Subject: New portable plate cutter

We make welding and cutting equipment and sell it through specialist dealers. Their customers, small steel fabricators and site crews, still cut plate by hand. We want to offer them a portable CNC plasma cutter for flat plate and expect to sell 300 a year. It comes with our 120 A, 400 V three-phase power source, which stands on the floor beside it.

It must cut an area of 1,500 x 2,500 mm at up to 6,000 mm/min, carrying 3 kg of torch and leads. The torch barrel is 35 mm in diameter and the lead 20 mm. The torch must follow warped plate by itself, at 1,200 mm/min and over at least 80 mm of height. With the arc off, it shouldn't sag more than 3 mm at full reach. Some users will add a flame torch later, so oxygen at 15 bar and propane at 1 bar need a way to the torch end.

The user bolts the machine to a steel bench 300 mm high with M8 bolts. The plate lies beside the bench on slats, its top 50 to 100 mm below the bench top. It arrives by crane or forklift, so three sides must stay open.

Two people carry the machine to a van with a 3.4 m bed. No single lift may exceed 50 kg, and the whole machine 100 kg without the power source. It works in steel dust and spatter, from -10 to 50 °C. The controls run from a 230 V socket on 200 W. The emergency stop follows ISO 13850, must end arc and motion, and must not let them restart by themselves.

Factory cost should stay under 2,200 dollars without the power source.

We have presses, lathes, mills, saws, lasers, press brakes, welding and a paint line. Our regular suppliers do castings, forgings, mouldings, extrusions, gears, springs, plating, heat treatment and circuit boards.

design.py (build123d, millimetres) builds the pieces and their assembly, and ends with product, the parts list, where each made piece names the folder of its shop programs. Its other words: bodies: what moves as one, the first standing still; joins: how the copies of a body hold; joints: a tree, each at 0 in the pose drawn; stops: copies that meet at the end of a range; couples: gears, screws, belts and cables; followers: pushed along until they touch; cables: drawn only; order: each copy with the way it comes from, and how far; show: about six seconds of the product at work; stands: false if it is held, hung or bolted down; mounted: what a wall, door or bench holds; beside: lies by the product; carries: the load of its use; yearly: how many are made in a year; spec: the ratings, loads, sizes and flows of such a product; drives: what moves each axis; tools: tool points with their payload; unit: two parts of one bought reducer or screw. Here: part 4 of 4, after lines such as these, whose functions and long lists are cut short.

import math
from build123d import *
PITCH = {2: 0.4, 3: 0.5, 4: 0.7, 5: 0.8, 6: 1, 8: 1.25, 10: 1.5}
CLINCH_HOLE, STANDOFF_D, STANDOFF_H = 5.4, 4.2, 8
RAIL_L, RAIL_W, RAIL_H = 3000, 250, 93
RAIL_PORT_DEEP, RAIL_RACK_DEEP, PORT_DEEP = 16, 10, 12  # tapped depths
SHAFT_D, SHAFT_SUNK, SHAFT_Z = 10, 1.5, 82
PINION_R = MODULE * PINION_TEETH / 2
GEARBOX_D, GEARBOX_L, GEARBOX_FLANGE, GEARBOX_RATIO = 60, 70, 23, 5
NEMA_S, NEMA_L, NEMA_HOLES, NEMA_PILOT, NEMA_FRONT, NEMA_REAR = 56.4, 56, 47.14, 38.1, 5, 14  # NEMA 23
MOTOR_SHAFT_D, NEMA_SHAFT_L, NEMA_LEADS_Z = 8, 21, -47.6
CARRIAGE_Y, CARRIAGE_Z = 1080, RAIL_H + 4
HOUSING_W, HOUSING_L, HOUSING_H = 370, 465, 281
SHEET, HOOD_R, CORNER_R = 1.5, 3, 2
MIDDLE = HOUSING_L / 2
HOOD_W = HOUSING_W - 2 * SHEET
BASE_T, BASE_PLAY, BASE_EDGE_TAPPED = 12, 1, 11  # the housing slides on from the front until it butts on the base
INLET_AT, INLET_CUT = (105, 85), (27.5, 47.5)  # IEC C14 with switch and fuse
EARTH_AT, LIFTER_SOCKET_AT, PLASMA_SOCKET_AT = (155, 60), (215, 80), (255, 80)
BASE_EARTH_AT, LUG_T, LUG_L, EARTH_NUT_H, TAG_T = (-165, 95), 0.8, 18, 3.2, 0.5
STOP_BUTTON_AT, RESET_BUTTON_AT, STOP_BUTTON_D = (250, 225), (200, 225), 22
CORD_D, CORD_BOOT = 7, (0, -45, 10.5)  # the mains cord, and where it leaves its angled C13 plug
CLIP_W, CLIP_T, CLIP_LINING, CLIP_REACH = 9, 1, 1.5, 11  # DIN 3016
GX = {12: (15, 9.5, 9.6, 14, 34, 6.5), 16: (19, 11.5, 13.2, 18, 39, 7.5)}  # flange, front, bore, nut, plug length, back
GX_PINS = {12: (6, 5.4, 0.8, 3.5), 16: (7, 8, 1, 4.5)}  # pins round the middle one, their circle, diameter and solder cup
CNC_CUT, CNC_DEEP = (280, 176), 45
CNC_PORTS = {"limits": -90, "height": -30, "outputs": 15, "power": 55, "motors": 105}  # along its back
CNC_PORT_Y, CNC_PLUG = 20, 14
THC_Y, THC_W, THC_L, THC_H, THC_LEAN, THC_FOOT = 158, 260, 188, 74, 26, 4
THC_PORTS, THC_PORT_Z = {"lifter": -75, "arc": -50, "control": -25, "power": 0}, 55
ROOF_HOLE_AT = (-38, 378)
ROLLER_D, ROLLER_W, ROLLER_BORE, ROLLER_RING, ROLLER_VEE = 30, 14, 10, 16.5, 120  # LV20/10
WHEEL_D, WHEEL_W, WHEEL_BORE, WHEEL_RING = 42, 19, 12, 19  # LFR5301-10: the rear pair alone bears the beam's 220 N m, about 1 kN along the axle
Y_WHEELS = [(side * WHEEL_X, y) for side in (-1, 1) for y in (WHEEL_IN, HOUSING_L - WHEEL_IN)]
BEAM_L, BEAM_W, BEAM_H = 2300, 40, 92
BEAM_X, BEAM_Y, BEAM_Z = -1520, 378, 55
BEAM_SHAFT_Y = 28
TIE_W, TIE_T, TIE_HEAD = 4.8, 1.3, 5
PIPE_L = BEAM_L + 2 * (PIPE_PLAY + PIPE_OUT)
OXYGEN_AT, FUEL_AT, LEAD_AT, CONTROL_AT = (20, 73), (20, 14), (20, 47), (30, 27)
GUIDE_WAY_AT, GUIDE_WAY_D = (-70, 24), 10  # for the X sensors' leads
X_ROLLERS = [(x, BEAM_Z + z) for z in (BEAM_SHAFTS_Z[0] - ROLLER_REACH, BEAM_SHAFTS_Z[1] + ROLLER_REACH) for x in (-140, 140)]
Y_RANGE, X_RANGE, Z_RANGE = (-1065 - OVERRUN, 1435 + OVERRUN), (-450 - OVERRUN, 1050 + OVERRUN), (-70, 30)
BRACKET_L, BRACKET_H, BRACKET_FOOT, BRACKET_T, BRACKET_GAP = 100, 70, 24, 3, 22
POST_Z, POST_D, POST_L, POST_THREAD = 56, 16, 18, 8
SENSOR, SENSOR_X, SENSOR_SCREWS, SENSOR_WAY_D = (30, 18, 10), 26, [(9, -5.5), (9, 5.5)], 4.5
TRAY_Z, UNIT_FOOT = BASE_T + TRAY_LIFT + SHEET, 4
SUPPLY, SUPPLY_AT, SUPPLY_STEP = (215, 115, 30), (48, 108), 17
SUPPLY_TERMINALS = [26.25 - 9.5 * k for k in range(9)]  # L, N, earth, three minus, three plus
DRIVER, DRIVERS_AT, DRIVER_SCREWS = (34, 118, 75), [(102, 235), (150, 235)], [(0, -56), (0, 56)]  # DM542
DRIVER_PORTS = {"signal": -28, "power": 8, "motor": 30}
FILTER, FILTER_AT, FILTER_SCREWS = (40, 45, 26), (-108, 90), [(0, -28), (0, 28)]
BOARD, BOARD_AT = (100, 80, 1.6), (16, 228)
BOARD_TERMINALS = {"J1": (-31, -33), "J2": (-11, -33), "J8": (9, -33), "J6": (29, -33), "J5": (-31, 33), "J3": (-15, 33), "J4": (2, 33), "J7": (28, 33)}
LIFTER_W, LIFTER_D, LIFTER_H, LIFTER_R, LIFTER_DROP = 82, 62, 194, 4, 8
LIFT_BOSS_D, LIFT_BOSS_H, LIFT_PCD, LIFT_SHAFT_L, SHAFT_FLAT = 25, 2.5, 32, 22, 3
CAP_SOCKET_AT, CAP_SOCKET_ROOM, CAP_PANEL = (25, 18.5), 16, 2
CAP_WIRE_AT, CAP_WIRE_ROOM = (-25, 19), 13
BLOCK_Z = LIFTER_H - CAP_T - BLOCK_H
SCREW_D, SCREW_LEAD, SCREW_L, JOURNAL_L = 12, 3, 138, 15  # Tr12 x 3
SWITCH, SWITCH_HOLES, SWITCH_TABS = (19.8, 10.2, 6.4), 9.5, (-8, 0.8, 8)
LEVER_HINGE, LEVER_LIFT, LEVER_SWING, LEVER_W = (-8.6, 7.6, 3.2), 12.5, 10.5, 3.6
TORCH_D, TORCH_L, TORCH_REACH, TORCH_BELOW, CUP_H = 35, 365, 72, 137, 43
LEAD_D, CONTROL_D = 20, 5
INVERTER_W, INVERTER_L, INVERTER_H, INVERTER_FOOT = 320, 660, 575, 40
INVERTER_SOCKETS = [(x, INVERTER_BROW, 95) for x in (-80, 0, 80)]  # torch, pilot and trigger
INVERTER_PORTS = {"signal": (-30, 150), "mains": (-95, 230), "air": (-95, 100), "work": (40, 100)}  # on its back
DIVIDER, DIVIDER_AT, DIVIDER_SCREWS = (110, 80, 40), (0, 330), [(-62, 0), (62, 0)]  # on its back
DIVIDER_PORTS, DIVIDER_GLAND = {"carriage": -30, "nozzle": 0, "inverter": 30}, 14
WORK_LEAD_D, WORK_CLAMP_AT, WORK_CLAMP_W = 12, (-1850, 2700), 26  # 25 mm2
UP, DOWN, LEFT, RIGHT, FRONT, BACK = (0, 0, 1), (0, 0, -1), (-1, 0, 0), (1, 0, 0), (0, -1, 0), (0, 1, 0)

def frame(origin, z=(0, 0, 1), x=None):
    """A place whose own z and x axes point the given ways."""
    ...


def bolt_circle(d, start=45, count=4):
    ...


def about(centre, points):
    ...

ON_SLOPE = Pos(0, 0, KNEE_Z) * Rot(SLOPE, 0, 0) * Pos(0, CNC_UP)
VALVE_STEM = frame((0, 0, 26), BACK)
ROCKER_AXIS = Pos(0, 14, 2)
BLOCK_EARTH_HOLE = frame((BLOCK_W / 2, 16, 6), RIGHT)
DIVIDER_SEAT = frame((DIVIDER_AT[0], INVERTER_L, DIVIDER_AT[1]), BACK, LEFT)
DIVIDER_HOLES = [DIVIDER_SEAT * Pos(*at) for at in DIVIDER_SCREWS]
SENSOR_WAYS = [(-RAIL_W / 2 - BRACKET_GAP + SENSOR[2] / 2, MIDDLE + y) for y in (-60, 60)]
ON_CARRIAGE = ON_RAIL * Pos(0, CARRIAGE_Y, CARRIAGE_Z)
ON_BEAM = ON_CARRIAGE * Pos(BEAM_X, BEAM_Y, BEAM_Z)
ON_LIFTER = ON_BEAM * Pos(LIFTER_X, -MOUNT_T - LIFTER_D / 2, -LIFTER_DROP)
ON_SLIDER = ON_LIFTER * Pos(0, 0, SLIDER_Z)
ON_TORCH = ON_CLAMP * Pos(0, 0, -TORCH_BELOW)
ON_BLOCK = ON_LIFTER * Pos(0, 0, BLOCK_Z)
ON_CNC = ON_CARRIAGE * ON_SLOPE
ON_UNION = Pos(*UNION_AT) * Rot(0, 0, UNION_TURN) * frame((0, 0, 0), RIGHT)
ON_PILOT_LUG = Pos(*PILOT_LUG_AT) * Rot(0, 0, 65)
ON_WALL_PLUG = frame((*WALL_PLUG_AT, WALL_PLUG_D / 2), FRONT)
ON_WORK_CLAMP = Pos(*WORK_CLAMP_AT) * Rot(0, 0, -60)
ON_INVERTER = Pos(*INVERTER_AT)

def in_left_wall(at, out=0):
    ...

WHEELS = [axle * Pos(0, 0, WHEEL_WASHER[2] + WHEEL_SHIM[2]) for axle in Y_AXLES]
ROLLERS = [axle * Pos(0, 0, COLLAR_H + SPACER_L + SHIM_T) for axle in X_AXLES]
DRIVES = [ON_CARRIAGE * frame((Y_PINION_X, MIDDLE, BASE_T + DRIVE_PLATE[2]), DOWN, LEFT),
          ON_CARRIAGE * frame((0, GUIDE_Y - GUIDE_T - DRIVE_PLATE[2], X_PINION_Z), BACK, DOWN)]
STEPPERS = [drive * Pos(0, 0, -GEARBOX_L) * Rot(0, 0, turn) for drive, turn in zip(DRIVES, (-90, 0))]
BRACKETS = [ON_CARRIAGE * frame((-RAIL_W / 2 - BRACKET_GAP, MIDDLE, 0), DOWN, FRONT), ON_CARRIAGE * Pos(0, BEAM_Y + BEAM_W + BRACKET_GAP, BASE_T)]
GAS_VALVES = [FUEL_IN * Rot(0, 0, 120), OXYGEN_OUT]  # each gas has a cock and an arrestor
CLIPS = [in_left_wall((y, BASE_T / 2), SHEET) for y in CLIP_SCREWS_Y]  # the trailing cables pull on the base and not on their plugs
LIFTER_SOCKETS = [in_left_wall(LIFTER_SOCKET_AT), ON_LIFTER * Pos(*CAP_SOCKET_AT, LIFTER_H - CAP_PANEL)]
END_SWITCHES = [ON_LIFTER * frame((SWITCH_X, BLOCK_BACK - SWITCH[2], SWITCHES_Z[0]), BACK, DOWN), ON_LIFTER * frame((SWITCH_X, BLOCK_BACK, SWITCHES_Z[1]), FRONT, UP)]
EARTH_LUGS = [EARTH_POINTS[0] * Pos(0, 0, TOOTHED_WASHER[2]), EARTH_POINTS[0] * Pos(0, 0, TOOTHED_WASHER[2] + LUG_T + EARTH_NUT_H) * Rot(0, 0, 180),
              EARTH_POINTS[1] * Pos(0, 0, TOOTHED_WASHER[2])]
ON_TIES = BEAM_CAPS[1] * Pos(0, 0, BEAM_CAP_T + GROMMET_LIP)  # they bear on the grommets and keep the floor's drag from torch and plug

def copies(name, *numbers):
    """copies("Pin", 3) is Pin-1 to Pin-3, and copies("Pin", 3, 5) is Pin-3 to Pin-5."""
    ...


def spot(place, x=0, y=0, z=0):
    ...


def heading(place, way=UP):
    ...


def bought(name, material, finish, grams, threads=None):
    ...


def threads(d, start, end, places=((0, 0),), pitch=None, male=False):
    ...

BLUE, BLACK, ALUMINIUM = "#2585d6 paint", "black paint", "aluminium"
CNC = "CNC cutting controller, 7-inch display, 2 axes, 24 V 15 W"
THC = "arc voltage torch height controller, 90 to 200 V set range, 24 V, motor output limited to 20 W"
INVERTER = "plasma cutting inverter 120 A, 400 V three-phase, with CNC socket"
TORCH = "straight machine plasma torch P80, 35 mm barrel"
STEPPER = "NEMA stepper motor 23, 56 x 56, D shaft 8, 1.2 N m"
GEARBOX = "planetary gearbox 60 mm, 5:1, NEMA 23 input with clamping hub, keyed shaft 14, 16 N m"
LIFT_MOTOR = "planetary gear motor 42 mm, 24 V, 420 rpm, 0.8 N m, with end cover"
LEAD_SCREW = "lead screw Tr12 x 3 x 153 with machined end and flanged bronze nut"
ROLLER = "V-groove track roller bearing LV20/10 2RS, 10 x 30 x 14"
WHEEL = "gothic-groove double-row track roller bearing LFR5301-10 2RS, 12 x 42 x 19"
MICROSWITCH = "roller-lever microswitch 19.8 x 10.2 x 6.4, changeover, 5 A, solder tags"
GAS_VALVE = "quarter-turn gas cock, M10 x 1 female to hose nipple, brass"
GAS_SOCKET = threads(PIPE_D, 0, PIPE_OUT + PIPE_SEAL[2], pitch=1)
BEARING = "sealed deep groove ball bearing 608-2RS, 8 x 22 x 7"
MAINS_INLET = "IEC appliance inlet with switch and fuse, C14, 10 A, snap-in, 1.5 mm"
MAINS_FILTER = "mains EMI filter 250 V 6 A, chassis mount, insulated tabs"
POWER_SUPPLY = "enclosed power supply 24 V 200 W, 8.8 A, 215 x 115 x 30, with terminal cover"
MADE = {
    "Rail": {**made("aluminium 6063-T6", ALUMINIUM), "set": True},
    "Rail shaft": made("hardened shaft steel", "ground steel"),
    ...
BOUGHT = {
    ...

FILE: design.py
    # each gas fitting draws its pipe's end onto a soft ring on the floor of its socket
    "Pipe seal": bought("annealed copper washer 5 x 8.8 x 1", "copper", "copper", 0.4),
    "Gas valve": bought(GAS_VALVE, "brass", "brass", 42, GAS_SOCKET),
    "Gas valve knob": bought(GAS_VALVE, "brass", "brass", 10),
    "Oxygen inlet": bought("oxygen non-return valve with flame arrestor, M10 x 1 female to hose nipple, brass", "brass", "brass", 35, GAS_SOCKET),
    "Flashback arrestor": bought("fuel gas flashback arrestor with non-return valve, M10 x 1 female to hose nipple, brass", "brass", "brass", 105, GAS_SOCKET),
    "Lift gearbox": bought(LIFT_MOTOR, "steel and zinc", "steel", 290, threads(4, 0, -8, bolt_circle(LIFT_PCD))),
    "Lift motor": bought(LIFT_MOTOR, "steel", BLACK, 320),
    "Lift motor end": bought(LIFT_MOTOR, ALUMINIUM, ALUMINIUM, 20),
    "Lift motor shaft": bought(LIFT_MOTOR, "steel C45", "steel", 12),
    "Bearing inner ring": bought(BEARING, "bearing steel", "ground steel", 3.5),
    "Bearing outer ring": bought(BEARING, "bearing steel", "ground steel", 9),
    "Lead screw": bought(LEAD_SCREW, "steel C45", "steel", 105),
    "Lead nut": bought(LEAD_SCREW, "bronze", "bronze", 44),
    "Rod bush": bought("wrapped composite bush 12 x 14 x 15", "steel, bronze and ptfe", "tin", 4.3),
    "End switch": bought(MICROSWITCH, "pbt", "black plastic", 1.3),
    "End switch terminals": bought(MICROSWITCH, "brass", "silver-plated", 0.28),
    "End switch lever": bought(MICROSWITCH, "stainless steel 301", "stainless steel", 0.25),
    "Torch body": bought(TORCH, "glass-fibre epoxy", "black plastic", 540),
    "Torch cup": bought(TORCH, "ceramic", "white ceramic", 45),
    "Torch nozzle": bought(TORCH, "copper", "copper", 4.7),
    "Torch lead plug": bought("torch lead plug with union nut M16 x 1.5, for current and air", "brass", "nickel", 110),
    "Work clamp": bought("work clamp 300 A, terminal of its 25 mm2 lead", "steel", "zinc steel", 260),
    "Arc divider": bought("isolated arc voltage divider 100:1 with plate sensing relay, for the height controller", "steel", BLACK, 350),
    "Inverter": bought(INVERTER, "steel", BLACK, 31000,
                       [{"male": False, "d": 4, "pitch": PITCH[4], "from": spot(hole), "to": spot(hole, z=-PORT_DEEP)} for hole in DIVIDER_HOLES]),
    "Inverter cover": bought(INVERTER, "steel", "#2468b4 paint", 6300),
    "Inverter handle": bought(INVERTER, "pa6", "black plastic", 200),
    "Inverter panel": bought(INVERTER, "pc", "#3c3c44 plastic", 200),
    "Inverter knobs": bought(INVERTER, "abs", "#9fb6d4 plastic", 40),
}


# ---- Cables
def laid(body, place, corners, radius):
    """Points along straight runs between corners, with a bend of that radius at each."""
    points = [Vector(spot(place, *corner)) for corner in corners]
    ways = [(b - a).normalized() for a, b in zip(points, points[1:])]
    run = [(points[0], ways[0])]
    for corner, before, after in zip(points[1:], ways, ways[1:]):
        lead = radius * math.tan(math.radians(before.get_angle(after)) / 2)
        run += [(corner - before * lead, before), (corner + after * lead, after)]
    return [[body, [round(v, 2) for v in point], [round(v, 4) for v in way]] for point, way in [*run, (points[-1], ways[-1])]]


def draped(*stations):
    """A smooth run through (body, point) or (body, point, direction) stations; on the floor it lies level."""
    run = []
    for k, (body, point, *way) in enumerate(stations):
        if not way:
            before, here, after = (Vector(station[1]) for station in stations[k - 1:k + 2])
            mean = (here - before).normalized() + (after - here).normalized()
            way = [Vector(mean.X, mean.Y, mean.Z if here.Z > LEAD_D else 0).normalized()]
        run.append([body, list(point), [round(v, 4) for v in way[0]]])
    return run


def via(body, *points):
    return [(body, point) for point in points]


def cable(d, through, finish="black rubber"):
    return {"d": d, "finish": finish, "through": through}


def wire(d, *corners, finish="grey plastic"):
    return cable(d, laid("carriage", ON_CARRIAGE, corners, 3.5 * d), finish)


def lifter_wire(d, *corners, finish="black plastic"):
    return cable(d, laid("beam", ON_LIFTER, corners, 3.5 * d), finish)


def rise(point, z):
    """A lead that leaves a terminal upward, to the height of its run."""
    return [point, (*point[:2], z)]


def from_board(terminal, z, aside=0):
    x, y = about(BOARD_AT, [BOARD_TERMINALS[terminal]])[0]
    return rise((x + aside, y, TRAY_Z - SHEET + STANDOFF_H + BOARD[2]), z)


def from_terminal(terminal, out=21):
    """A lead that leaves the supply sideways, under the terminal cover."""
    x, y = SUPPLY_AT[0] + (SUPPLY_STEP - SUPPLY[0]) / 2, SUPPLY_AT[1] - SUPPLY_TERMINALS[terminal]
    return [(x - along, y, TRAY_Z + SHEET + 18) for along in (0, out)]


def from_supply(terminal, z):
    start, corner = from_terminal(terminal)
    return [start, *rise(corner, z)]


def from_driver(axis, port, z):
    return rise((DRIVERS_AT[axis][0], DRIVERS_AT[axis][1] + DRIVER_PORTS[port], TRAY_Z + DRIVER[2] + 10), z)


def from_cnc(port, aside=0, out=25):
    return [tuple(spot(ON_SLOPE, CNC_PORTS[port] + aside, CNC_PORT_Y, -CNC_DEEP - CNC_PLUG - deep)) for deep in (0, out)]


def from_thc(port, dx, dy, z):
    """From the height controller's back down through the roof's grommet."""
    x, y = ROOF_HOLE_AT[0] + dx, ROOF_HOLE_AT[1] + dy
    top = HOUSING_H + THC_PORT_Z
    return [(THC_PORTS[port], THC_Y + THC_L + 6, top), (THC_PORTS[port], y, top), (x, y, HOUSING_H + 14), (x, y, z)]


def from_wall(at, start, end):
    return [(-HOOD_W / 2 + inward, *at) for inward in (start, end)]


def from_socket_pin(pin, z):
    count, circle, _, _ = GX_PINS[12]
    return rise((*about(CAP_SOCKET_AT, bolt_circle(circle, 120, count))[pin], SOCKET_CUPS), z)


def to(leaving):
    return leaving[::-1]


def through_beam(at):
    return [("beam", point, LEFT) for point in (spot(ON_TIES, *at, TIE_W / 2), spot(ON_BEAM, BEAM_L / 2, *at), spot(ON_BEAM, -12, *at))]


def at_inverter(port, way):
    x, z = INVERTER_PORTS[port]
    return ("rail", spot(ON_INVERTER, x, INVERTER_L + 20, z), way)


def at_divider(port, way):
    return ("rail", spot(ON_INVERTER * DIVIDER_SEAT, DIVIDER_PORTS[port], -DIVIDER[1] / 2 - DIVIDER_GLAND, DIVIDER[2] / 2), way)


def through_clip(clip, d, way):
    return [("carriage", spot(clip, CLIP_REACH, end * way[2] * CLIP_W / 2, d / 2 + CLIP_LINING), way) for end in (-1, 1)]


SENSOR_END = SENSOR_X + SENSOR[0] / 2
X_SENSOR = (BEAM_Y + BEAM_W + BRACKET_GAP - SENSOR[2] / 2, BASE_T + POST_Z)
Y_LEADS, X_LEADS = (spot(ON_CARRIAGE.inverse() * stepper, 0, -NEMA_S / 2 - 10, NEMA_LEADS_Z) for stepper in STEPPERS)
FILTER_TOP = TRAY_Z + 17.5
INLET_LUG, BOND_LUG, BASE_LUG = (spot(ON_CARRIAGE.inverse() * lug, 0, 1 - LUG_L, 2.6) for lug in EARTH_LUGS)
EARTH_TAG = spot(Pos(0, 0, BLOCK_Z) * BLOCK_EARTH_HOLE, 0, 8, TAG_T + 0.5)
MOTOR_PINS = (CAP_SOCKET_AT[0] - 2.5, CAP_SOCKET_AT[1] + 1)
STOP_CONTACTS = about(STOP_BUTTON_AT, [(5, 0), (-5, 0)])
SOCKET_CUPS = LIFTER_H - CAP_PANEL - 10
SWITCH_LEADS = [spot(ON_LIFTER.inverse() * switch, x, -8, SWITCH[2] / 2) for switch in END_SWITCHES for x in SWITCH_TABS[::2]]
GUIDE_WAY_Z = BASE_T + GUIDE_WAY_AT[1]

# Earth: inlet to the housing's stud; from there to the supply and its minus, the base's own screw and, by the lifter cable's seventh core, the lifter.
# Rails: 230 V, 2.2 A at most, from the cord and the switched inlet (fuse T4 A) through the filter to the supply.
#   24 V, 8.8 A from the supply to the CNC (0.6 A) and the relay board (J1).
#   24 V for the drives, 5 A at the peak, behind an inrush limiter, which K5 (8 A) bridges, and the force-guided relays K1 and K3 (8 A) in series:
#   Y driver (J3), X driver (J4), height controller (J5), arc relay K2 and gas relay K4.
# Stop button (J2): one NC contact feeds K1's coil and the other K3's, and either cuts drives, arc and gas; the board then halts the CNC (J6).
#   Only the reset button (J8) brings them back, and only if both relays have dropped.
# Y and X steppers, 2.8 A a phase: one 4.2 A driver each, 4 x 0.75 mm2; step and direction come from the CNC. No brakes or encoders.
# Lift motor, limited to 0.85 A, and its two end switches: the height controller, by the 7-core cable through the beam (3 A plugs).
# Four limit sensors: the CNC's inputs, 3 cores each. Arc start and gas: CNC outputs (J6) to K2 and K4, whose contacts (J7) go to the plasma socket.
# The flame kit (torch, heat shield, three solenoid valves) isn't fitted. It plugs into the plasma socket: K4 opens the heating gases, K2 the cutting oxygen.
# Arc transfer and arc voltage: inverter, divider, plasma socket, height controller. The divider senses the nozzle's touch on the plate through the pilot wire.
# Arc: 120 A and air by the torch lead, back by the work lead, whose clamp goes on the plate. The torch lead lies uncoupled;
#   its union nut goes on the inverter's torch socket, and its pilot lug on the post beside that.
# The inverter's three-phase cord and air hose belong to the site and end at its ports.
CABLES = [
    cable(LEAD_D, draped(  # torch lead
        ("torch", spot(ON_TORCH, z=TORCH_L), UP), *via("torch", (755, 1348, 678), (815, 1358, 717)),
        *via("beam", (915, 1390, 675), (965, 1432, 570), (905, 1472, 496)), *through_beam(LEAD_AT),
        *via("beam", (-1660, 1470, 445), (-1795, 1420, 260)),
        *via("rail", (-1835, 1345, 60), (-1575, 1245, 12), (-1370, 1200, 11), (-1170, 1250, 31), (-940, 1315, 11), (-690, 1415, 11), (-470, 1350, 11),
             (-450, 1120, 11), (-700, 1075, 11), (-930, 1130, 35), (-1155, 1230, 11), (-1255, 1410, 11), (-1180, 1580, 11), (-1040, 1630, 11),
             (-875, 1595, 11), (-790, 1470, 11), (-820, 1355, 31), (-885, 1215, 14)),
        ("rail", spot(ON_UNION, z=1), heading(ON_UNION)))),
    cable(CONTROL_D, draped(  # lifter cable
        ("beam", spot(LIFTER_SOCKETS[1], z=GX[12][4]), UP), *via("beam", (783, 1434, 703), (840, 1436, 722), (905, 1450, 680), (905, 1468, 590), (838, 1486, 505)),
        *through_beam(CONTROL_AT), *via("beam", (-1578, 1482, 410), (-1540, 1468, 285)),
        *via("rail", (-1440, 1500, 130), (-1390, 1580, 15), (-1270, 1555, 4), (-1135, 1505, 4), (-975, 1505, 4), (-940, 1600, 25), (-1000, 1700, 4), (-1115, 1750, 4),
             (-1165, 1650, 4), (-1260, 1590, 10), (-1390, 1610, 4), (-1370, 1535, 4), (-1245, 1445, 25), (-1125, 1400, 4), (-1010, 1415, 4), (-885, 1395, 4),
             (-795, 1520, 25), (-690, 1555, 4), (-480, 1500, 4)),
        *via("carriage", (-240, 1340, 200)), *through_clip(CLIPS[2], CONTROL_D, UP), ("carriage", (-236, 1295, 458), UP),
        ("carriage", spot(LIFTER_SOCKETS[0], z=GX[12][4]), RIGHT))),
    cable(3, draped(("rail", spot(ON_UNION, z=1), heading(ON_UNION, DOWN)), *via("rail", (-945, 1145, 3)),  # pilot wire
                    ("rail", spot(ON_PILOT_LUG, 0, 1 - LUG_L, 2.6), heading(ON_PILOT_LUG, BACK))), "red plastic"),
    cable(CORD_D, draped(  # arc start, arc transfer, arc voltage and nozzle contact
        ("carriage", spot(in_left_wall(PLASMA_SOCKET_AT), z=GX[16][4]), LEFT), ("carriage", (-245, 1335, 454), DOWN),
        *through_clip(CLIPS[1], CORD_D, DOWN), *via("carriage", (-250, 1400, 200)),
        *via("rail", (-470, 1700, 5), (-725, 2030, 5), (-1080, 2540, 5), (-1500, 2750, 5), (-1850, 2850, 5), (-2080, 3080, 5),
             (-1980, 3220, 5), (-1700, 2980, 5), (-1450, 2640, 70)), at_divider("carriage", UP))),
    cable(CORD_D, draped(at_divider("inverter", DOWN), ("rail", (-1408, 2485, 190), DOWN), at_inverter("signal", FRONT))),
    cable(4, draped(  # plate sensing wire, under the inverter to its pilot post
        at_divider("nozzle", DOWN), ("rail", (-1378, 2440, 60), DOWN), ("rail", (-1378, 2380, 3), FRONT), ("rail", (-1378, 1800, 3), FRONT),
        ("rail", (-1378, 1745, 55), UP), ("rail", spot(ON_INVERTER * frame(INVERTER_SOCKETS[1], FRONT), z=12), BACK))),
    cable(WORK_LEAD_D, draped(  # work lead, 4 m: it reaches the plate from the inverter's working place
        at_inverter("work", BACK), *via("rail", (-1400, 2560, 19), (-1560, 2680, 19), (-1750, 2860, 19), (-2060, 3170, 19), (-2400, 3650, 7), (-2660, 3990, 7),
                                        (-2840, 4020, 7), (-2850, 3830, 7), (-2350, 3150, 7), (-2060, 2870, 7), (-1905, 2785, 7)),
        ("rail", spot(ON_WORK_CLAMP, 1, 0, WORK_CLAMP_W / 2), heading(ON_WORK_CLAMP, RIGHT)))),
    cable(CORD_D, draped(  # mains cord
        ("carriage", spot(in_left_wall(INLET_AT, SHEET), *CORD_BOOT), DOWN), *through_clip(CLIPS[0], CORD_D, DOWN), *via("carriage", (-240, 1240, 200)),
        *via("rail", (-440, 1640, 5), (-480, 2400, 5), (-540, 2500, 5), (-600, 2400, 5), (-590, 1860, 13), (-570, 1520, 12), (-565, 1395, 25),
             (-560, 1230, 5), (-560, 1070, 25), (-560, 900, 5)), ("rail", spot(ON_WALL_PLUG, z=1), FRONT))),
    # inside the carriage and the lifter
    *[wire(2.5, *from_wall((INLET_AT[0] + side, INLET_AT[1] + 14), 24, 52.5), (FILTER_AT[0] - 23, FILTER_AT[1] + side, FILTER_TOP), finish=colour)
      for side, colour in ((-6, "brown plastic"), (6, "blue plastic"))],
    *[wire(2.5, (FILTER_AT[0] + 23, FILTER_AT[1] + side, FILTER_TOP), *to(from_terminal(terminal, 14)), finish=colour)
      for terminal, side, colour in ((0, -6, "brown plastic"), (1, 6, "blue plastic"))],
    wire(2.5, *from_wall((INLET_AT[0], INLET_AT[1] - 11.5), 24, 45), (-140, 135, 98), *to(rise(INLET_LUG, 98)), finish="green plastic"),
    wire(2.5, *rise(INLET_LUG, 92), *to(from_supply(2, 80)), finish="green plastic"),
    wire(1.3, *from_terminal(2, 14), *to(from_terminal(3, 14)), finish="green plastic"),
    wire(2.5, *rise(BOND_LUG, 20), (BASE_LUG[0], 126, BASE_LUG[2]), BASE_LUG, finish="green plastic"),
    wire(1.5, *rise(BOND_LUG, 30), (-160, LIFTER_SOCKET_AT[0], 30), *to(from_wall(LIFTER_SOCKET_AT, 10, 23.5)), finish="green plastic"),
    wire(5, *from_supply(8, 72), *to(from_board("J1", 72)), finish="red plastic"),
    wire(4, *from_supply(6, 84), (CNC_PORTS["power"], 150, 84), *to(from_cnc("power")), finish="red plastic"),
    *[wire(4, *from_board("J2", z, aside), *to(from_wall(contact, 45.5, 80))) for contact, z, aside in zip(STOP_CONTACTS, (215, 205), (5, -5))],
    wire(4, *from_board("J8", RESET_BUTTON_AT[1]), *to(from_wall(RESET_BUTTON_AT, 45.5, 80))),
    wire(4, *from_board("J3", 100), (55, 250, 100), (70, 246, 132), *to(from_driver(0, "power", 132)), finish="red plastic"),
    wire(4, *from_board("J4", 110), (58, 259, 110), (74, 254, 144), *to(from_driver(1, "power", 144)), finish="red plastic"),
    wire(4, *from_thc("power", 4, -4, 245), (-40, 300, 245), (-40, 300, 70), *to(from_board("J5", 70)), finish="red plastic"),
    wire(4, *from_cnc("outputs"), *to(from_board("J6", 110))),
    wire(4, *from_board("J7", 60), (44, 300, 60), (-125, 300, 60), *to(from_wall(PLASMA_SOCKET_AT, 10, 50))),
    *[wire(4, *from_cnc("motors", aside), *to(from_driver(axis, "signal", 135))) for axis, aside in ((0, -8), (1, 8))],
    wire(5, *from_driver(0, "motor", 170), (60, 185, 170), (-14, 185, 170), (-14, 205, 115), (Y_LEADS[0] + 12, MIDDLE, 115), Y_LEADS, finish="black plastic"),
    wire(5, *from_driver(1, "motor", X_LEADS[2]), (100, *X_LEADS[1:]), X_LEADS, finish="black plastic"),
    wire(5, *from_thc("control", 4, 4, 232), (CNC_PORTS["height"], 225, 232), (CNC_PORTS["height"], 205, 150), *to(from_cnc("height"))),
    wire(5, *from_thc("lifter", -4, -4, 245), (-128, 300, 245), (-128, LIFTER_SOCKET_AT[0], 160), *to(from_wall(LIFTER_SOCKET_AT, 10, 55))),
    wire(5, *from_thc("arc", -4, 4, 232), (-148, 320, 232), (-148, PLASMA_SOCKET_AT[0], 150), *to(from_wall(PLASMA_SOCKET_AT, 10, 35))),
    *[wire(3, (x, MIDDLE + side * SENSOR_END, -POST_Z), (x, y, -POST_Z), (x, y, 40), (-160, y, 110), (-160, y - 5, top),
           (CNC_PORTS["limits"] + aside, 175, top), *to(from_cnc("limits", aside, 15)))
      for (x, y), side, aside, top in zip(SENSOR_WAYS, (-1, 1), (-12, -4), (152, 160))],
    *[wire(3, (side * SENSOR_END, *X_SENSOR), *behind, (x, X_SENSOR[0], GUIDE_WAY_Z), (x, 335, GUIDE_WAY_Z), (x, 335, 170), (CNC_PORTS["limits"] + aside, 250, 170),
           (CNC_PORTS["limits"] + aside, 175, 158), *to(from_cnc("limits", aside, 15)))
      for side, aside, x, behind in ((-1, 4, GUIDE_WAY_AT[0] - 2, [(GUIDE_WAY_AT[0] - 2, *X_SENSOR)]),
                                     (1, 12, GUIDE_WAY_AT[0] + 2, rise((70, *X_SENSOR), GUIDE_WAY_Z)))],
    *[lifter_wire(1.5, (aside - 14, aside + 14, LIFTER_H + 98), *rise((CAP_WIRE_AT[0] + aside, CAP_WIRE_AT[1] + aside, LIFTER_H + 98), z), (-18, 21.5, z), (-13, 25.7, z),
                  (13, 25.7, z), (18, 21.5, z), (MOTOR_PINS[0], MOTOR_PINS[1] + aside, SOCKET_CUPS), finish=colour)
      for aside, z, colour in ((0.6, 181, "black plastic"), (-0.6, 179, "red plastic"))],  # the lift motor's leads, behind the bearing block
    lifter_wire(1.2, *rise((*CAP_SOCKET_AT, SOCKET_CUPS), EARTH_TAG[2]), EARTH_TAG, finish="green plastic"),
    *[lifter_wire(1.2, *from_socket_pin(pin, tab[2]), tab) for pin, tab in zip((3, 4, 2, 5), SWITCH_LEADS)],
]


# ---- Order of assembly
def step(names, way=None, travel=40):
    names = [names] if isinstance(names, str) else names
    return {"put": names, "from": list(way), "travel": travel} if way else {"put": names}


def group(name, *steps):
    return {"group": name, "steps": list(steps)}


def unit(name, k=1):
    """The parts of one bought unit."""
    return [f"{piece}-{k}" for piece, entry in BOUGHT.items() if entry["bought"] == name]


def socket(name, k):
    return [f"{name} socket{part}-{k}" for part in ("", " insert", " pins")]


def opposite(way):
    return [-v for v in way]


def drive_steps(k, name, *path):
    out, four = heading(DRIVES[k - 1]), (4 * k - 3, 4 * k)
    return [group(name, step(unit(GEARBOX, k)), step(f"Drive plate-{k}", out), step(copies("Gearbox screw", *four), out),
                  step(f"Key-{k}", heading(DRIVES[k - 1], RIGHT)), step(f"Pinion-{k}", out), step(f"Pinion set screw-{k}", heading(DRIVES[k - 1], BACK)),
                  step(unit(STEPPER, k), opposite(out)), step(copies("Stepper screw", *four), opposite(out), 70),
                  step(f"Hub clamp screw-{k}", heading(DRIVES[k - 1], BACK))),
            {"put": ["@" + name], "path": list(path)},
            step(copies("Drive washer", *four), opposite(out)),
            step(copies("Drive screw", *four), opposite(out))]


def stop_steps(k, name):
    inward, up = heading(BRACKETS[k - 1], FRONT), heading(BRACKETS[k - 1])
    return [group(name, step(f"Stop bracket-{k}"), step(f"Stop post-{k}", inward), step(f"Post screw-{k}", opposite(inward)),
                  step(copies("Limit sensor", 2 * k - 1, 2 * k), inward), step(copies("Sensor screw", 4 * k - 3, 4 * k), inward)),
            step("@" + name, up), step(copies("Bracket screw", 2 * k - 1, 2 * k), up, 80)]


TIES = ["Lead tie-1", "Cable tie-1"]
LEAD_ENDS = ["Torch lead plug-1", "Pilot lug-1", "Work clamp-1", "Wall plug-1"]
ORDER = [
    step("Rail-1"),
    step(copies("Rail shaft", 2), FRONT, RAIL_L),
    step(copies("Slot nut", 2), FRONT, 300), step(copies("Slot nut", 3, 4), BACK, 300),
    step("Y rack-1", UP), step(copies("Rack screw", 16), UP),
    step("Rail end plate-1", FRONT), step(copies("End plate screw", 4), FRONT),
    step("Rail end plate-2", BACK), step(copies("End plate screw", 5, 8), BACK),
    group("chassis",
          step("Carriage base-1"), step(copies("Wheel eccentric", 2), UP), step(copies("Wheel washer", 4), DOWN), step(copies("Wheel shim", 4), DOWN),
          *[step(unit(WHEEL, k), DOWN) for k in range(1, 5)], step(copies("Short axle", 4), DOWN, 70),
          step(copies("Wheel washer", 5, 6), UP), step(copies("Wheel nut", 4), UP),
          *stop_steps(1, "Y stop"), *stop_steps(2, "X stop"),
          step("Toothed washer-4", UP), step("Earth lug-3", UP), step("Earth screw-1", UP),
          step(copies("Guide dowel", 2), UP),
          group("guide", step("Beam guide-1"), step(["Plain bush-1", *copies("Eccentric bush", 3)], BACK), step(copies("Roller spacer", 4), BACK),
                step(copies("Roller shim", 4), BACK), *[step(unit(ROLLER, k), BACK) for k in range(1, 5)], step(copies("Long axle", 4), BACK, 70),
                step(copies("Axle washer", 4), FRONT), step(copies("Axle nut", 4), FRONT),
                step("Beam guard-1", LEFT), step(copies("Guard screw", 2), LEFT), step("Beam guard-2", RIGHT), step(copies("Guard screw", 3, 4), RIGHT)),
          step("@guide", UP, 100), step(copies("Guide washer", 8), UP), step(copies("Guide screw", 8), UP),
          group("electrics", step("Tray-1"), step(copies("Clinch nut", 8), DOWN), step(copies("Standoff", 4), DOWN),
                group("supply", step(unit(POWER_SUPPLY)), step("Supply plate-1", DOWN), step(copies("Supply screw", 4), DOWN)),
                step("@supply", UP), step(copies("Supply plate screw", 2), UP),
                step(copies("Stepper driver", 2), UP), step(unit(MAINS_FILTER), UP), step(copies("Toothed washer", 2), UP), step(copies("Unit screw", 6), UP, 90),
                step("Relay board-1", UP), step(copies("Board screw", 4), UP)),
          step(copies("Tray spacer", 5), UP), step("@electrics", UP, 200), step(copies("Tray screw", 5), UP)),
    step("@chassis", FRONT, CARRIAGE_Y + HOUSING_L + 20),

    step("Skirt-1", LEFT), step("Skirt-2", RIGHT), step(copies("Skirt screw", 8), DOWN),  # once the eccentrics are set
    step(copies("Limit dog", 2), LEFT), step(copies("Rail dog screw", 4), LEFT),
    *drive_steps(1, "Y drive", [0, 0, 200]),
    group("cross beam",
          step("Beam-1"), step(copies("Beam shaft", 2), RIGHT, BEAM_L),
          step("X rack-1", FRONT), step(copies("Rack screw", 17, 28), FRONT),
          step("Limit dog-3", BACK), step(copies("Beam dog screw", 2), BACK),
          step(copies("Gas pipe", 2), RIGHT, PIPE_L), step(copies("Pipe seal", 2), LEFT), step(unit(GAS_VALVE, 1), LEFT), step("Oxygen inlet-1", LEFT),
          step(copies("Pipe seal", 3, 4), RIGHT), step(unit(GAS_VALVE, 2), RIGHT), step("Flashback arrestor-1", RIGHT),
          step(copies("Beam cap", 2), FRONT), step(copies("Beam cap screw", 2), LEFT), step(copies("Beam cap screw", 3, 4), RIGHT)),
    step("@cross beam", RIGHT, HOUSING_W - BEAM_X),
    step("Limit dog-4", BACK), step(copies("Beam dog screw", 3, 4), BACK),
    *drive_steps(2, "X drive", [0, -45, 0], [0, 0, 150]),  # the beam's eccentrics and its mesh are set in the open
    group("housing",
          step("Hood-1"), step("Right wall-1", RIGHT), step("Left wall-1", LEFT),
          step(copies("Clinch nut", 9, 12), heading(ON_CNC, DOWN), 10), step(copies("Clinch nut", 13, 14), FRONT, 10),
          step(copies("Shield stud", 5), LEFT, 15), step(copies("Shield nut", 5), RIGHT),
          step("Earth stud-1", LEFT), step("Toothed washer-3", RIGHT), step("Earth lug-1", RIGHT), step("Earth nut-1", RIGHT),
          step("Earth lug-2", RIGHT), step("Earth nut-2", RIGHT), step(unit(MAINS_INLET), LEFT),
          step(socket("Lifter", 1), RIGHT), step(socket("Plasma", 1), RIGHT), step(["Lifter socket nut-1", "Plasma socket nut-1"], LEFT),
          step(["Stop button body-1", "Stop button head-1"], LEFT), step("Stop button nut-1", RIGHT), step("Stop button contacts-1", RIGHT),
          step(["Reset button body-1", "Reset button head-1"], LEFT), step("Reset button nut-1", RIGHT), step("Reset button contacts-1", RIGHT),
          step("Roof grommet-1", UP), step(unit(THC), UP), step(copies("Roof screw", 4), DOWN)),
    step("@housing", FRONT, HOUSING_L + 20),
    *[step(copies("Housing screw", 2 * k + 1, 2 * k + 2), way) for k, way in enumerate((LEFT, RIGHT, FRONT))],
    step("Rear cover-1", BACK), step(copies("Housing screw", 7, 10), BACK),
    step(unit(CNC), heading(ON_CNC), 80), step(copies("CNC screw", 4), heading(ON_CNC)),
    group("lifter",
          step("Top cap-1"), step(socket("Lifter", 2), DOWN), step("Lifter socket nut-2", UP), step("Cable grommet-3", UP),
          step(unit(LIFT_MOTOR), UP), step(copies("Lift motor screw", 4), DOWN),
          step("Coupling-1", DOWN), step("Coupling set screw-2", LEFT),
          step("Bearing block-1", DOWN), step(unit(BEARING), DOWN), step("Bearing retainer-1", DOWN), step(copies("Block screw", 2), DOWN, 50),
          step("Earth tag-1", RIGHT), step("Tag screw-1", RIGHT),
          group("ram", step("Slider-1"), step(copies("Rod bush", 2), DOWN), step(copies("Rod bush", 3, 4), UP),
                step("Switch cam-1", BACK), step(copies("Cam screw", 2), BACK), step("Quill-1", DOWN),
                step(unit(LEAD_SCREW), UP, 120), step(copies("Quill screw", 4), UP, 110)),
          step("@ram", DOWN), step("Coupling set screw-1", LEFT), step(copies("Guide rod", 2), DOWN, 200),
          group("end switches", step("Switch strip-1"), step(unit(MICROSWITCH, 1), FRONT), step(unit(MICROSWITCH, 2), FRONT),
                step(copies("Switch screw", 4), FRONT), step(copies("Switch nut", 4), BACK)),
          step("@end switches", BACK), step(copies("Strip screw", 2), BACK),
          # The switches are set before the body goes on, with the bottom cap slipped over the rods and the strip's tongue meanwhile.
          group("casing", step("Lifter body-1"), step(copies("Cap dowel", 2), UP), step(copies("Cap dowel", 3, 4), DOWN)),
          step("@casing", DOWN, 240), step(copies("Lifter cap screw", 4), UP),
          step("Bottom cap-1", DOWN, 60), step(copies("Lifter cap screw", 5, 8), DOWN),
          step("Torch holder-1", DOWN), step(copies("Holder screw", 2), DOWN),
          step("Lifter plate-1", BACK), step(copies("Lifter plate screw", 4), BACK)),
    step("@lifter", FRONT), step(copies("Lifter bolt", 4), BACK, 60),
    step(unit(TORCH), FRONT), step("Clamp cap-1", FRONT), step(copies("Clamp screw", 2), FRONT),
    # The lifter cable's plug, then the torch lead's union, go through the caps' bare holes; the grommets are slit and go round the leads.
    step(["Lead grommet-1", "Cable grommet-1"], LEFT), step(["Lead grommet-2", "Cable grommet-2"], RIGHT),
    {"put": TIES, "in_place": "tied"},
    step(["Lifter plug-1", "Plasma plug-1", "Mains plug-1"], LEFT), step("Lifter plug-2", UP),
    step([*copies("Cord clip", 2), "Cable clip-1"], LEFT), step(copies("Clip screw", 3), LEFT),
    step([*unit(INVERTER), "Inverter handle-2"], UP), step("Arc divider-1", BACK), step(copies("Divider screw", 2), BACK),
    step(LEAD_ENDS, UP),
]


# ---- Motion
def joint(name, kind, on, place, way=UP, limits=None, moves=None):
    return {"name": name, "type": kind, "on": on, "moves": moves or name, "at": spot(place), "axis": heading(place, way), **({"range": list(limits)} if limits else {})}


def named_in(steps):
    """Every copy that those steps put in."""
    return [name for entry in steps for name in (named_in(entry["steps"]) if "group" in entry else entry["put"]) if name[0] != "@"]


def group_named(name):
    return named_in([entry for entry in ORDER if entry.get("group") == name])


TYRES = [*copies("Wheel outer ring", 4), *copies("Roller outer ring", 4)]
TYRE_MIDDLES = [*[place * Pos(0, 0, WHEEL_W / 2) for place in WHEELS], *[place * Pos(0, 0, ROLLER_W / 2) for place in ROLLERS]]
POWER_SOURCE = [*unit(INVERTER), "Inverter handle-2"]
TURNING = {
    **{f"{axis} pinion": [f"{name}-{k}" for name in ("Pinion", "Gearbox output", "Key", "Pinion set screw")] for k, axis in enumerate("YX", 1)},
    **{f"{axis} rotor": [f"Stepper shaft-{k}", f"Gearbox input-{k}", f"Hub clamp screw-{k}"] for k, axis in enumerate("YX", 1)},
    **{f"roller {k}": [tyre] for k, tyre in enumerate(TYRES, 1)},
    "Z screw": ["Lead screw-1", "Coupling-1", *copies("Coupling set screw", 2), "Lift motor shaft-1", "Bearing inner ring-1"],
}
CONTROLS = {"stop button": ["Stop button head-1"], "mains switch": ["Mains rocker-1"], "lower switch": ["End switch lever-1"], "upper switch": ["End switch lever-2"],
            "reset button": ["Reset button head-1"], "inlet cock": ["Gas valve knob-1"], "outlet cock": ["Gas valve knob-2"]}
TORCH_BODY = ["Slider-1", *copies("Rod bush", 4), "Switch cam-1", *copies("Cam screw", 2), "Lead nut-1", "Quill-1", *copies("Quill screw", 4),
              "Torch holder-1", *copies("Holder screw", 2), "Clamp cap-1", *copies("Clamp screw", 2), *unit(TORCH)]
RAIL_BODY = ["Rail-1", *copies("Rail shaft", 2), *copies("Rail end plate", 2), *copies("End plate screw", 8), "Y rack-1", *copies("Rack screw", 16),
             *copies("Slot nut", 4), *copies("Limit dog", 2), *copies("Rail dog screw", 4), *POWER_SOURCE, "Arc divider-1", *copies("Divider screw", 2), *LEAD_ENDS]
ELSEWHERE = {name for names in (*TURNING.values(), *CONTROLS.values(), TORCH_BODY, RAIL_BODY) for name in names}
BEAM_BODY = [*[name for name in group_named("cross beam") + group_named("lifter") if name not in ELSEWHERE], "Limit dog-4", *copies("Beam dog screw", 3, 4),
             *TIES, *copies("Lead grommet", 2), *copies("Cable grommet", 2), *copies("Lifter bolt", 4), "Lifter plug-2"]
CARRIAGE_BODY = [name for name in named_in(ORDER) if name not in ELSEWHERE and name not in BEAM_BODY]
ROLLER_TRACKS = [*[("Y", f"Rail shaft-{1 if x < 0 else 2}") for x, _ in Y_WHEELS], *[("X", f"Beam shaft-{1 if z < BEAM_Z else 2}") for _, z in X_ROLLERS]]
PINION_TURN = math.degrees(1 / PINION_R)  # degrees for each mm of rack

product = {
    "name": "Portable CNC plasma cutter",
    "yearly": 300,
    "pieces": {**{name: {"folder": name.lower().replace(" ", "_"), **entry} for name, entry in MADE.items()}, **BOUGHT},
    "bodies": {"rail": RAIL_BODY, "carriage": CARRIAGE_BODY, "beam": BEAM_BODY, "torch": TORCH_BODY, **TURNING, **CONTROLS},
    "joins": [
        *[[shaft, "Rail-1", "crimp"] for shaft in copies("Rail shaft", 2)],
        *[[shaft, "Beam-1", "crimp"] for shaft in copies("Beam shaft", 2)],
        ["Right wall-1", "Hood-1", "weld"], ["Left wall-1", "Hood-1", "weld"],  # TIG corner seams, ground flush
        *[[dowel, "Carriage base-1", "press"] for dowel in copies("Guide dowel", 2)],
        *[[insert, "Tray-1", "press"] for insert in (*copies("Clinch nut", 8), *copies("Standoff", 4))],
        *[[nut, "Hood-1", "press"] for nut in copies("Clinch nut", 9, 14)],
        *[[stud, "Right wall-1", "press"] for stud in copies("Shield stud", 5)],
        ["Earth stud-1", "Left wall-1", "press"], ["Mains inlet-1", "Left wall-1", "snap"],
        *[[bush, "Slider-1", "press"] for bush in copies("Rod bush", 4)],
        *[[dowel, "Lifter body-1", "press"] for dowel in copies("Cap dowel", 4)],
        ["Mains plug-1", "Mains inlet-1", "press"],
        *[[f"Gearbox input-{k}", f"Stepper shaft-{k}", "clamp"] for k in (1, 2)],
        *[[*socket(name, k)[1::-1], "press"] for name, k in (("Lifter", 1), ("Lifter", 2), ("Plasma", 1))],
        ["Clamp cap-1", "Torch body-1", "clamp"],
    ],
    "joints": [
        joint("Y", "slide", "rail", ON_CARRIAGE * Pos(0, MIDDLE, SHAFT_Z - CARRIAGE_Z), BACK, Y_RANGE, "carriage"),
        joint("X", "slide", "carriage", ON_BEAM * Pos(-BEAM_X, BEAM_SHAFT_Y, BEAM_H / 2), RIGHT, X_RANGE, "beam"),
        joint("Z", "slide", "beam", ON_SLIDER, UP, Z_RANGE, "torch"),
        *[joint(f"{axis} pinion", "hinge", "carriage", place) for axis, place in zip("YX", DRIVES)],
        *[joint(f"{axis} rotor", "hinge", "carriage", place) for axis, place in zip("YX", STEPPERS)],
        *[joint(f"roller {k}", "hinge", "carriage", place) for k, place in enumerate(TYRE_MIDDLES, 1)],
        joint("Z screw", "hinge", "beam", ON_BLOCK),
        joint("stop button", "slide", "carriage", in_left_wall(STOP_BUTTON_AT, 40), DOWN, (0, 5)),
        joint("reset button", "slide", "carriage", in_left_wall(RESET_BUTTON_AT, 12), DOWN, (0, 4)),
        joint("mains switch", "hinge", "carriage", in_left_wall(INLET_AT, SHEET) * ROCKER_AXIS, BACK, (0, 18)),
        *[joint(name, "hinge", "beam", valve * VALVE_STEM, UP, (0, 90)) for name, valve in zip(("inlet cock", "outlet cock"), GAS_VALVES)],
        *[joint(name, "hinge", "beam", place * Pos(LEVER_HINGE), DOWN, (0, LEVER_SWING)) for name, place in zip(("lower switch", "upper switch"), END_SWITCHES)],
    ],
    "stops": [
        *[{"joint": "Y", "at": at, "between": ["Stop post-1", dog]} for at, dog in zip(Y_RANGE, copies("Limit dog", 2))],
        *[{"joint": "X", "at": at, "between": [dog, "Stop post-2"]} for at, dog in zip(X_RANGE, copies("Limit dog", 3, 4))],
        *[{"joint": "Z", "at": at, "between": ["Slider-1", end]} for at, end in zip(Z_RANGE, ("Bottom cap-1", "Top cap-1"))],
    ],
    "couples": [
        {"follows": "Y pinion", "drive": "Y", "ratio": -PINION_TURN, "between": ["Pinion-1", "Y rack-1"]},
        {"follows": "X pinion", "drive": "X", "ratio": -PINION_TURN, "between": ["Pinion-2", "X rack-1"]},
        *[{"follows": f"{axis} rotor", "drive": f"{axis} pinion", "ratio": GEARBOX_RATIO, "between": [f"Gearbox input-{k}", f"Gearbox output-{k}"], "unit": True}
          for k, axis in enumerate("YX", 1)],
        {"follows": "Z screw", "drive": "Z", "ratio": -360 / SCREW_LEAD, "between": ["Lead screw-1", "Lead nut-1"], "unit": True},
        *[{"follows": f"roller {k}", "drive": axis, "between": [TYRES[k - 1], track], "friction": True} for k, (axis, track) in enumerate(ROLLER_TRACKS, 1)],
    ],
    "followers": [{"joint": name, "between": [f"End switch lever-{k}", "Switch cam-1"], "toward": -1} for k, name in enumerate(("lower switch", "upper switch"), 1)],
    "drives": [  # Y and X: 1.2 N m x 5 x 0.95 on a radius of 14, half of it at speed. Z: 0.24 N m at the current limit on Tr12 x 3, at 400 rpm
        {"joint": "Y", "by": ["Stepper caps-1", "Stepper shaft-1"], "rated": 200, "peak": 400, "speed": 100},
        {"joint": "X", "by": ["Stepper caps-2", "Stepper shaft-2"], "rated": 200, "peak": 400, "speed": 100},
        {"joint": "Z", "by": ["Lift gearbox-1", "Lift motor shaft-1"], "rated": 150, "peak": 180, "speed": 20},
    ],
    "tools": [{"on": "Torch nozzle-1", "at": spot(ON_TORCH), "payload_kg": 3}],
    "cables": CABLES,
    "order": ORDER,
    "show": [
        {"move": {"X": 100, "Y": -150}, "seconds": 0.7},
        {"move": {"Z": -60}, "seconds": 0.7},
        {"move": {"X": 800}, "seconds": 1.2},
        {"move": {"Y": -700}, "seconds": 1},
        {"move": {"X": 550, "Y": -950}, "seconds": 0.7},
        {"move": {"X": 100}, "seconds": 0.8},
        {"move": {"Y": -150}, "seconds": 1.2},
        {"move": {"Z": 20}, "seconds": 0.6},
        {"move": {"X": 0, "Y": 0, "Z": 0}, "seconds": 0.6},
    ],
    "carries": [{"on": ["Torch holder-1"], "newtons": 30}],
    "stands": False,
    "mounted": ["Rail-1"],
    "beside": POWER_SOURCE,
    "spec": {"grams": 77000, "volts": 230, "watts": 200,  # the mass is an estimate, without the 38 kg of the inverter that stands beside it
             "flows": [{"of": gas, "bar": bar, "in": spot(ON_BEAM, -40, *at), "out": spot(ON_BEAM, BEAM_L + 40, *at), "bore": 3, "open": {cock: 0}, "shut": {cock: 90}}
                       for gas, bar, at, cock in (("oxygen", 15, OXYGEN_AT, "outlet cock"), ("propane", 1, FUEL_AT, "inlet cock"))]},
}
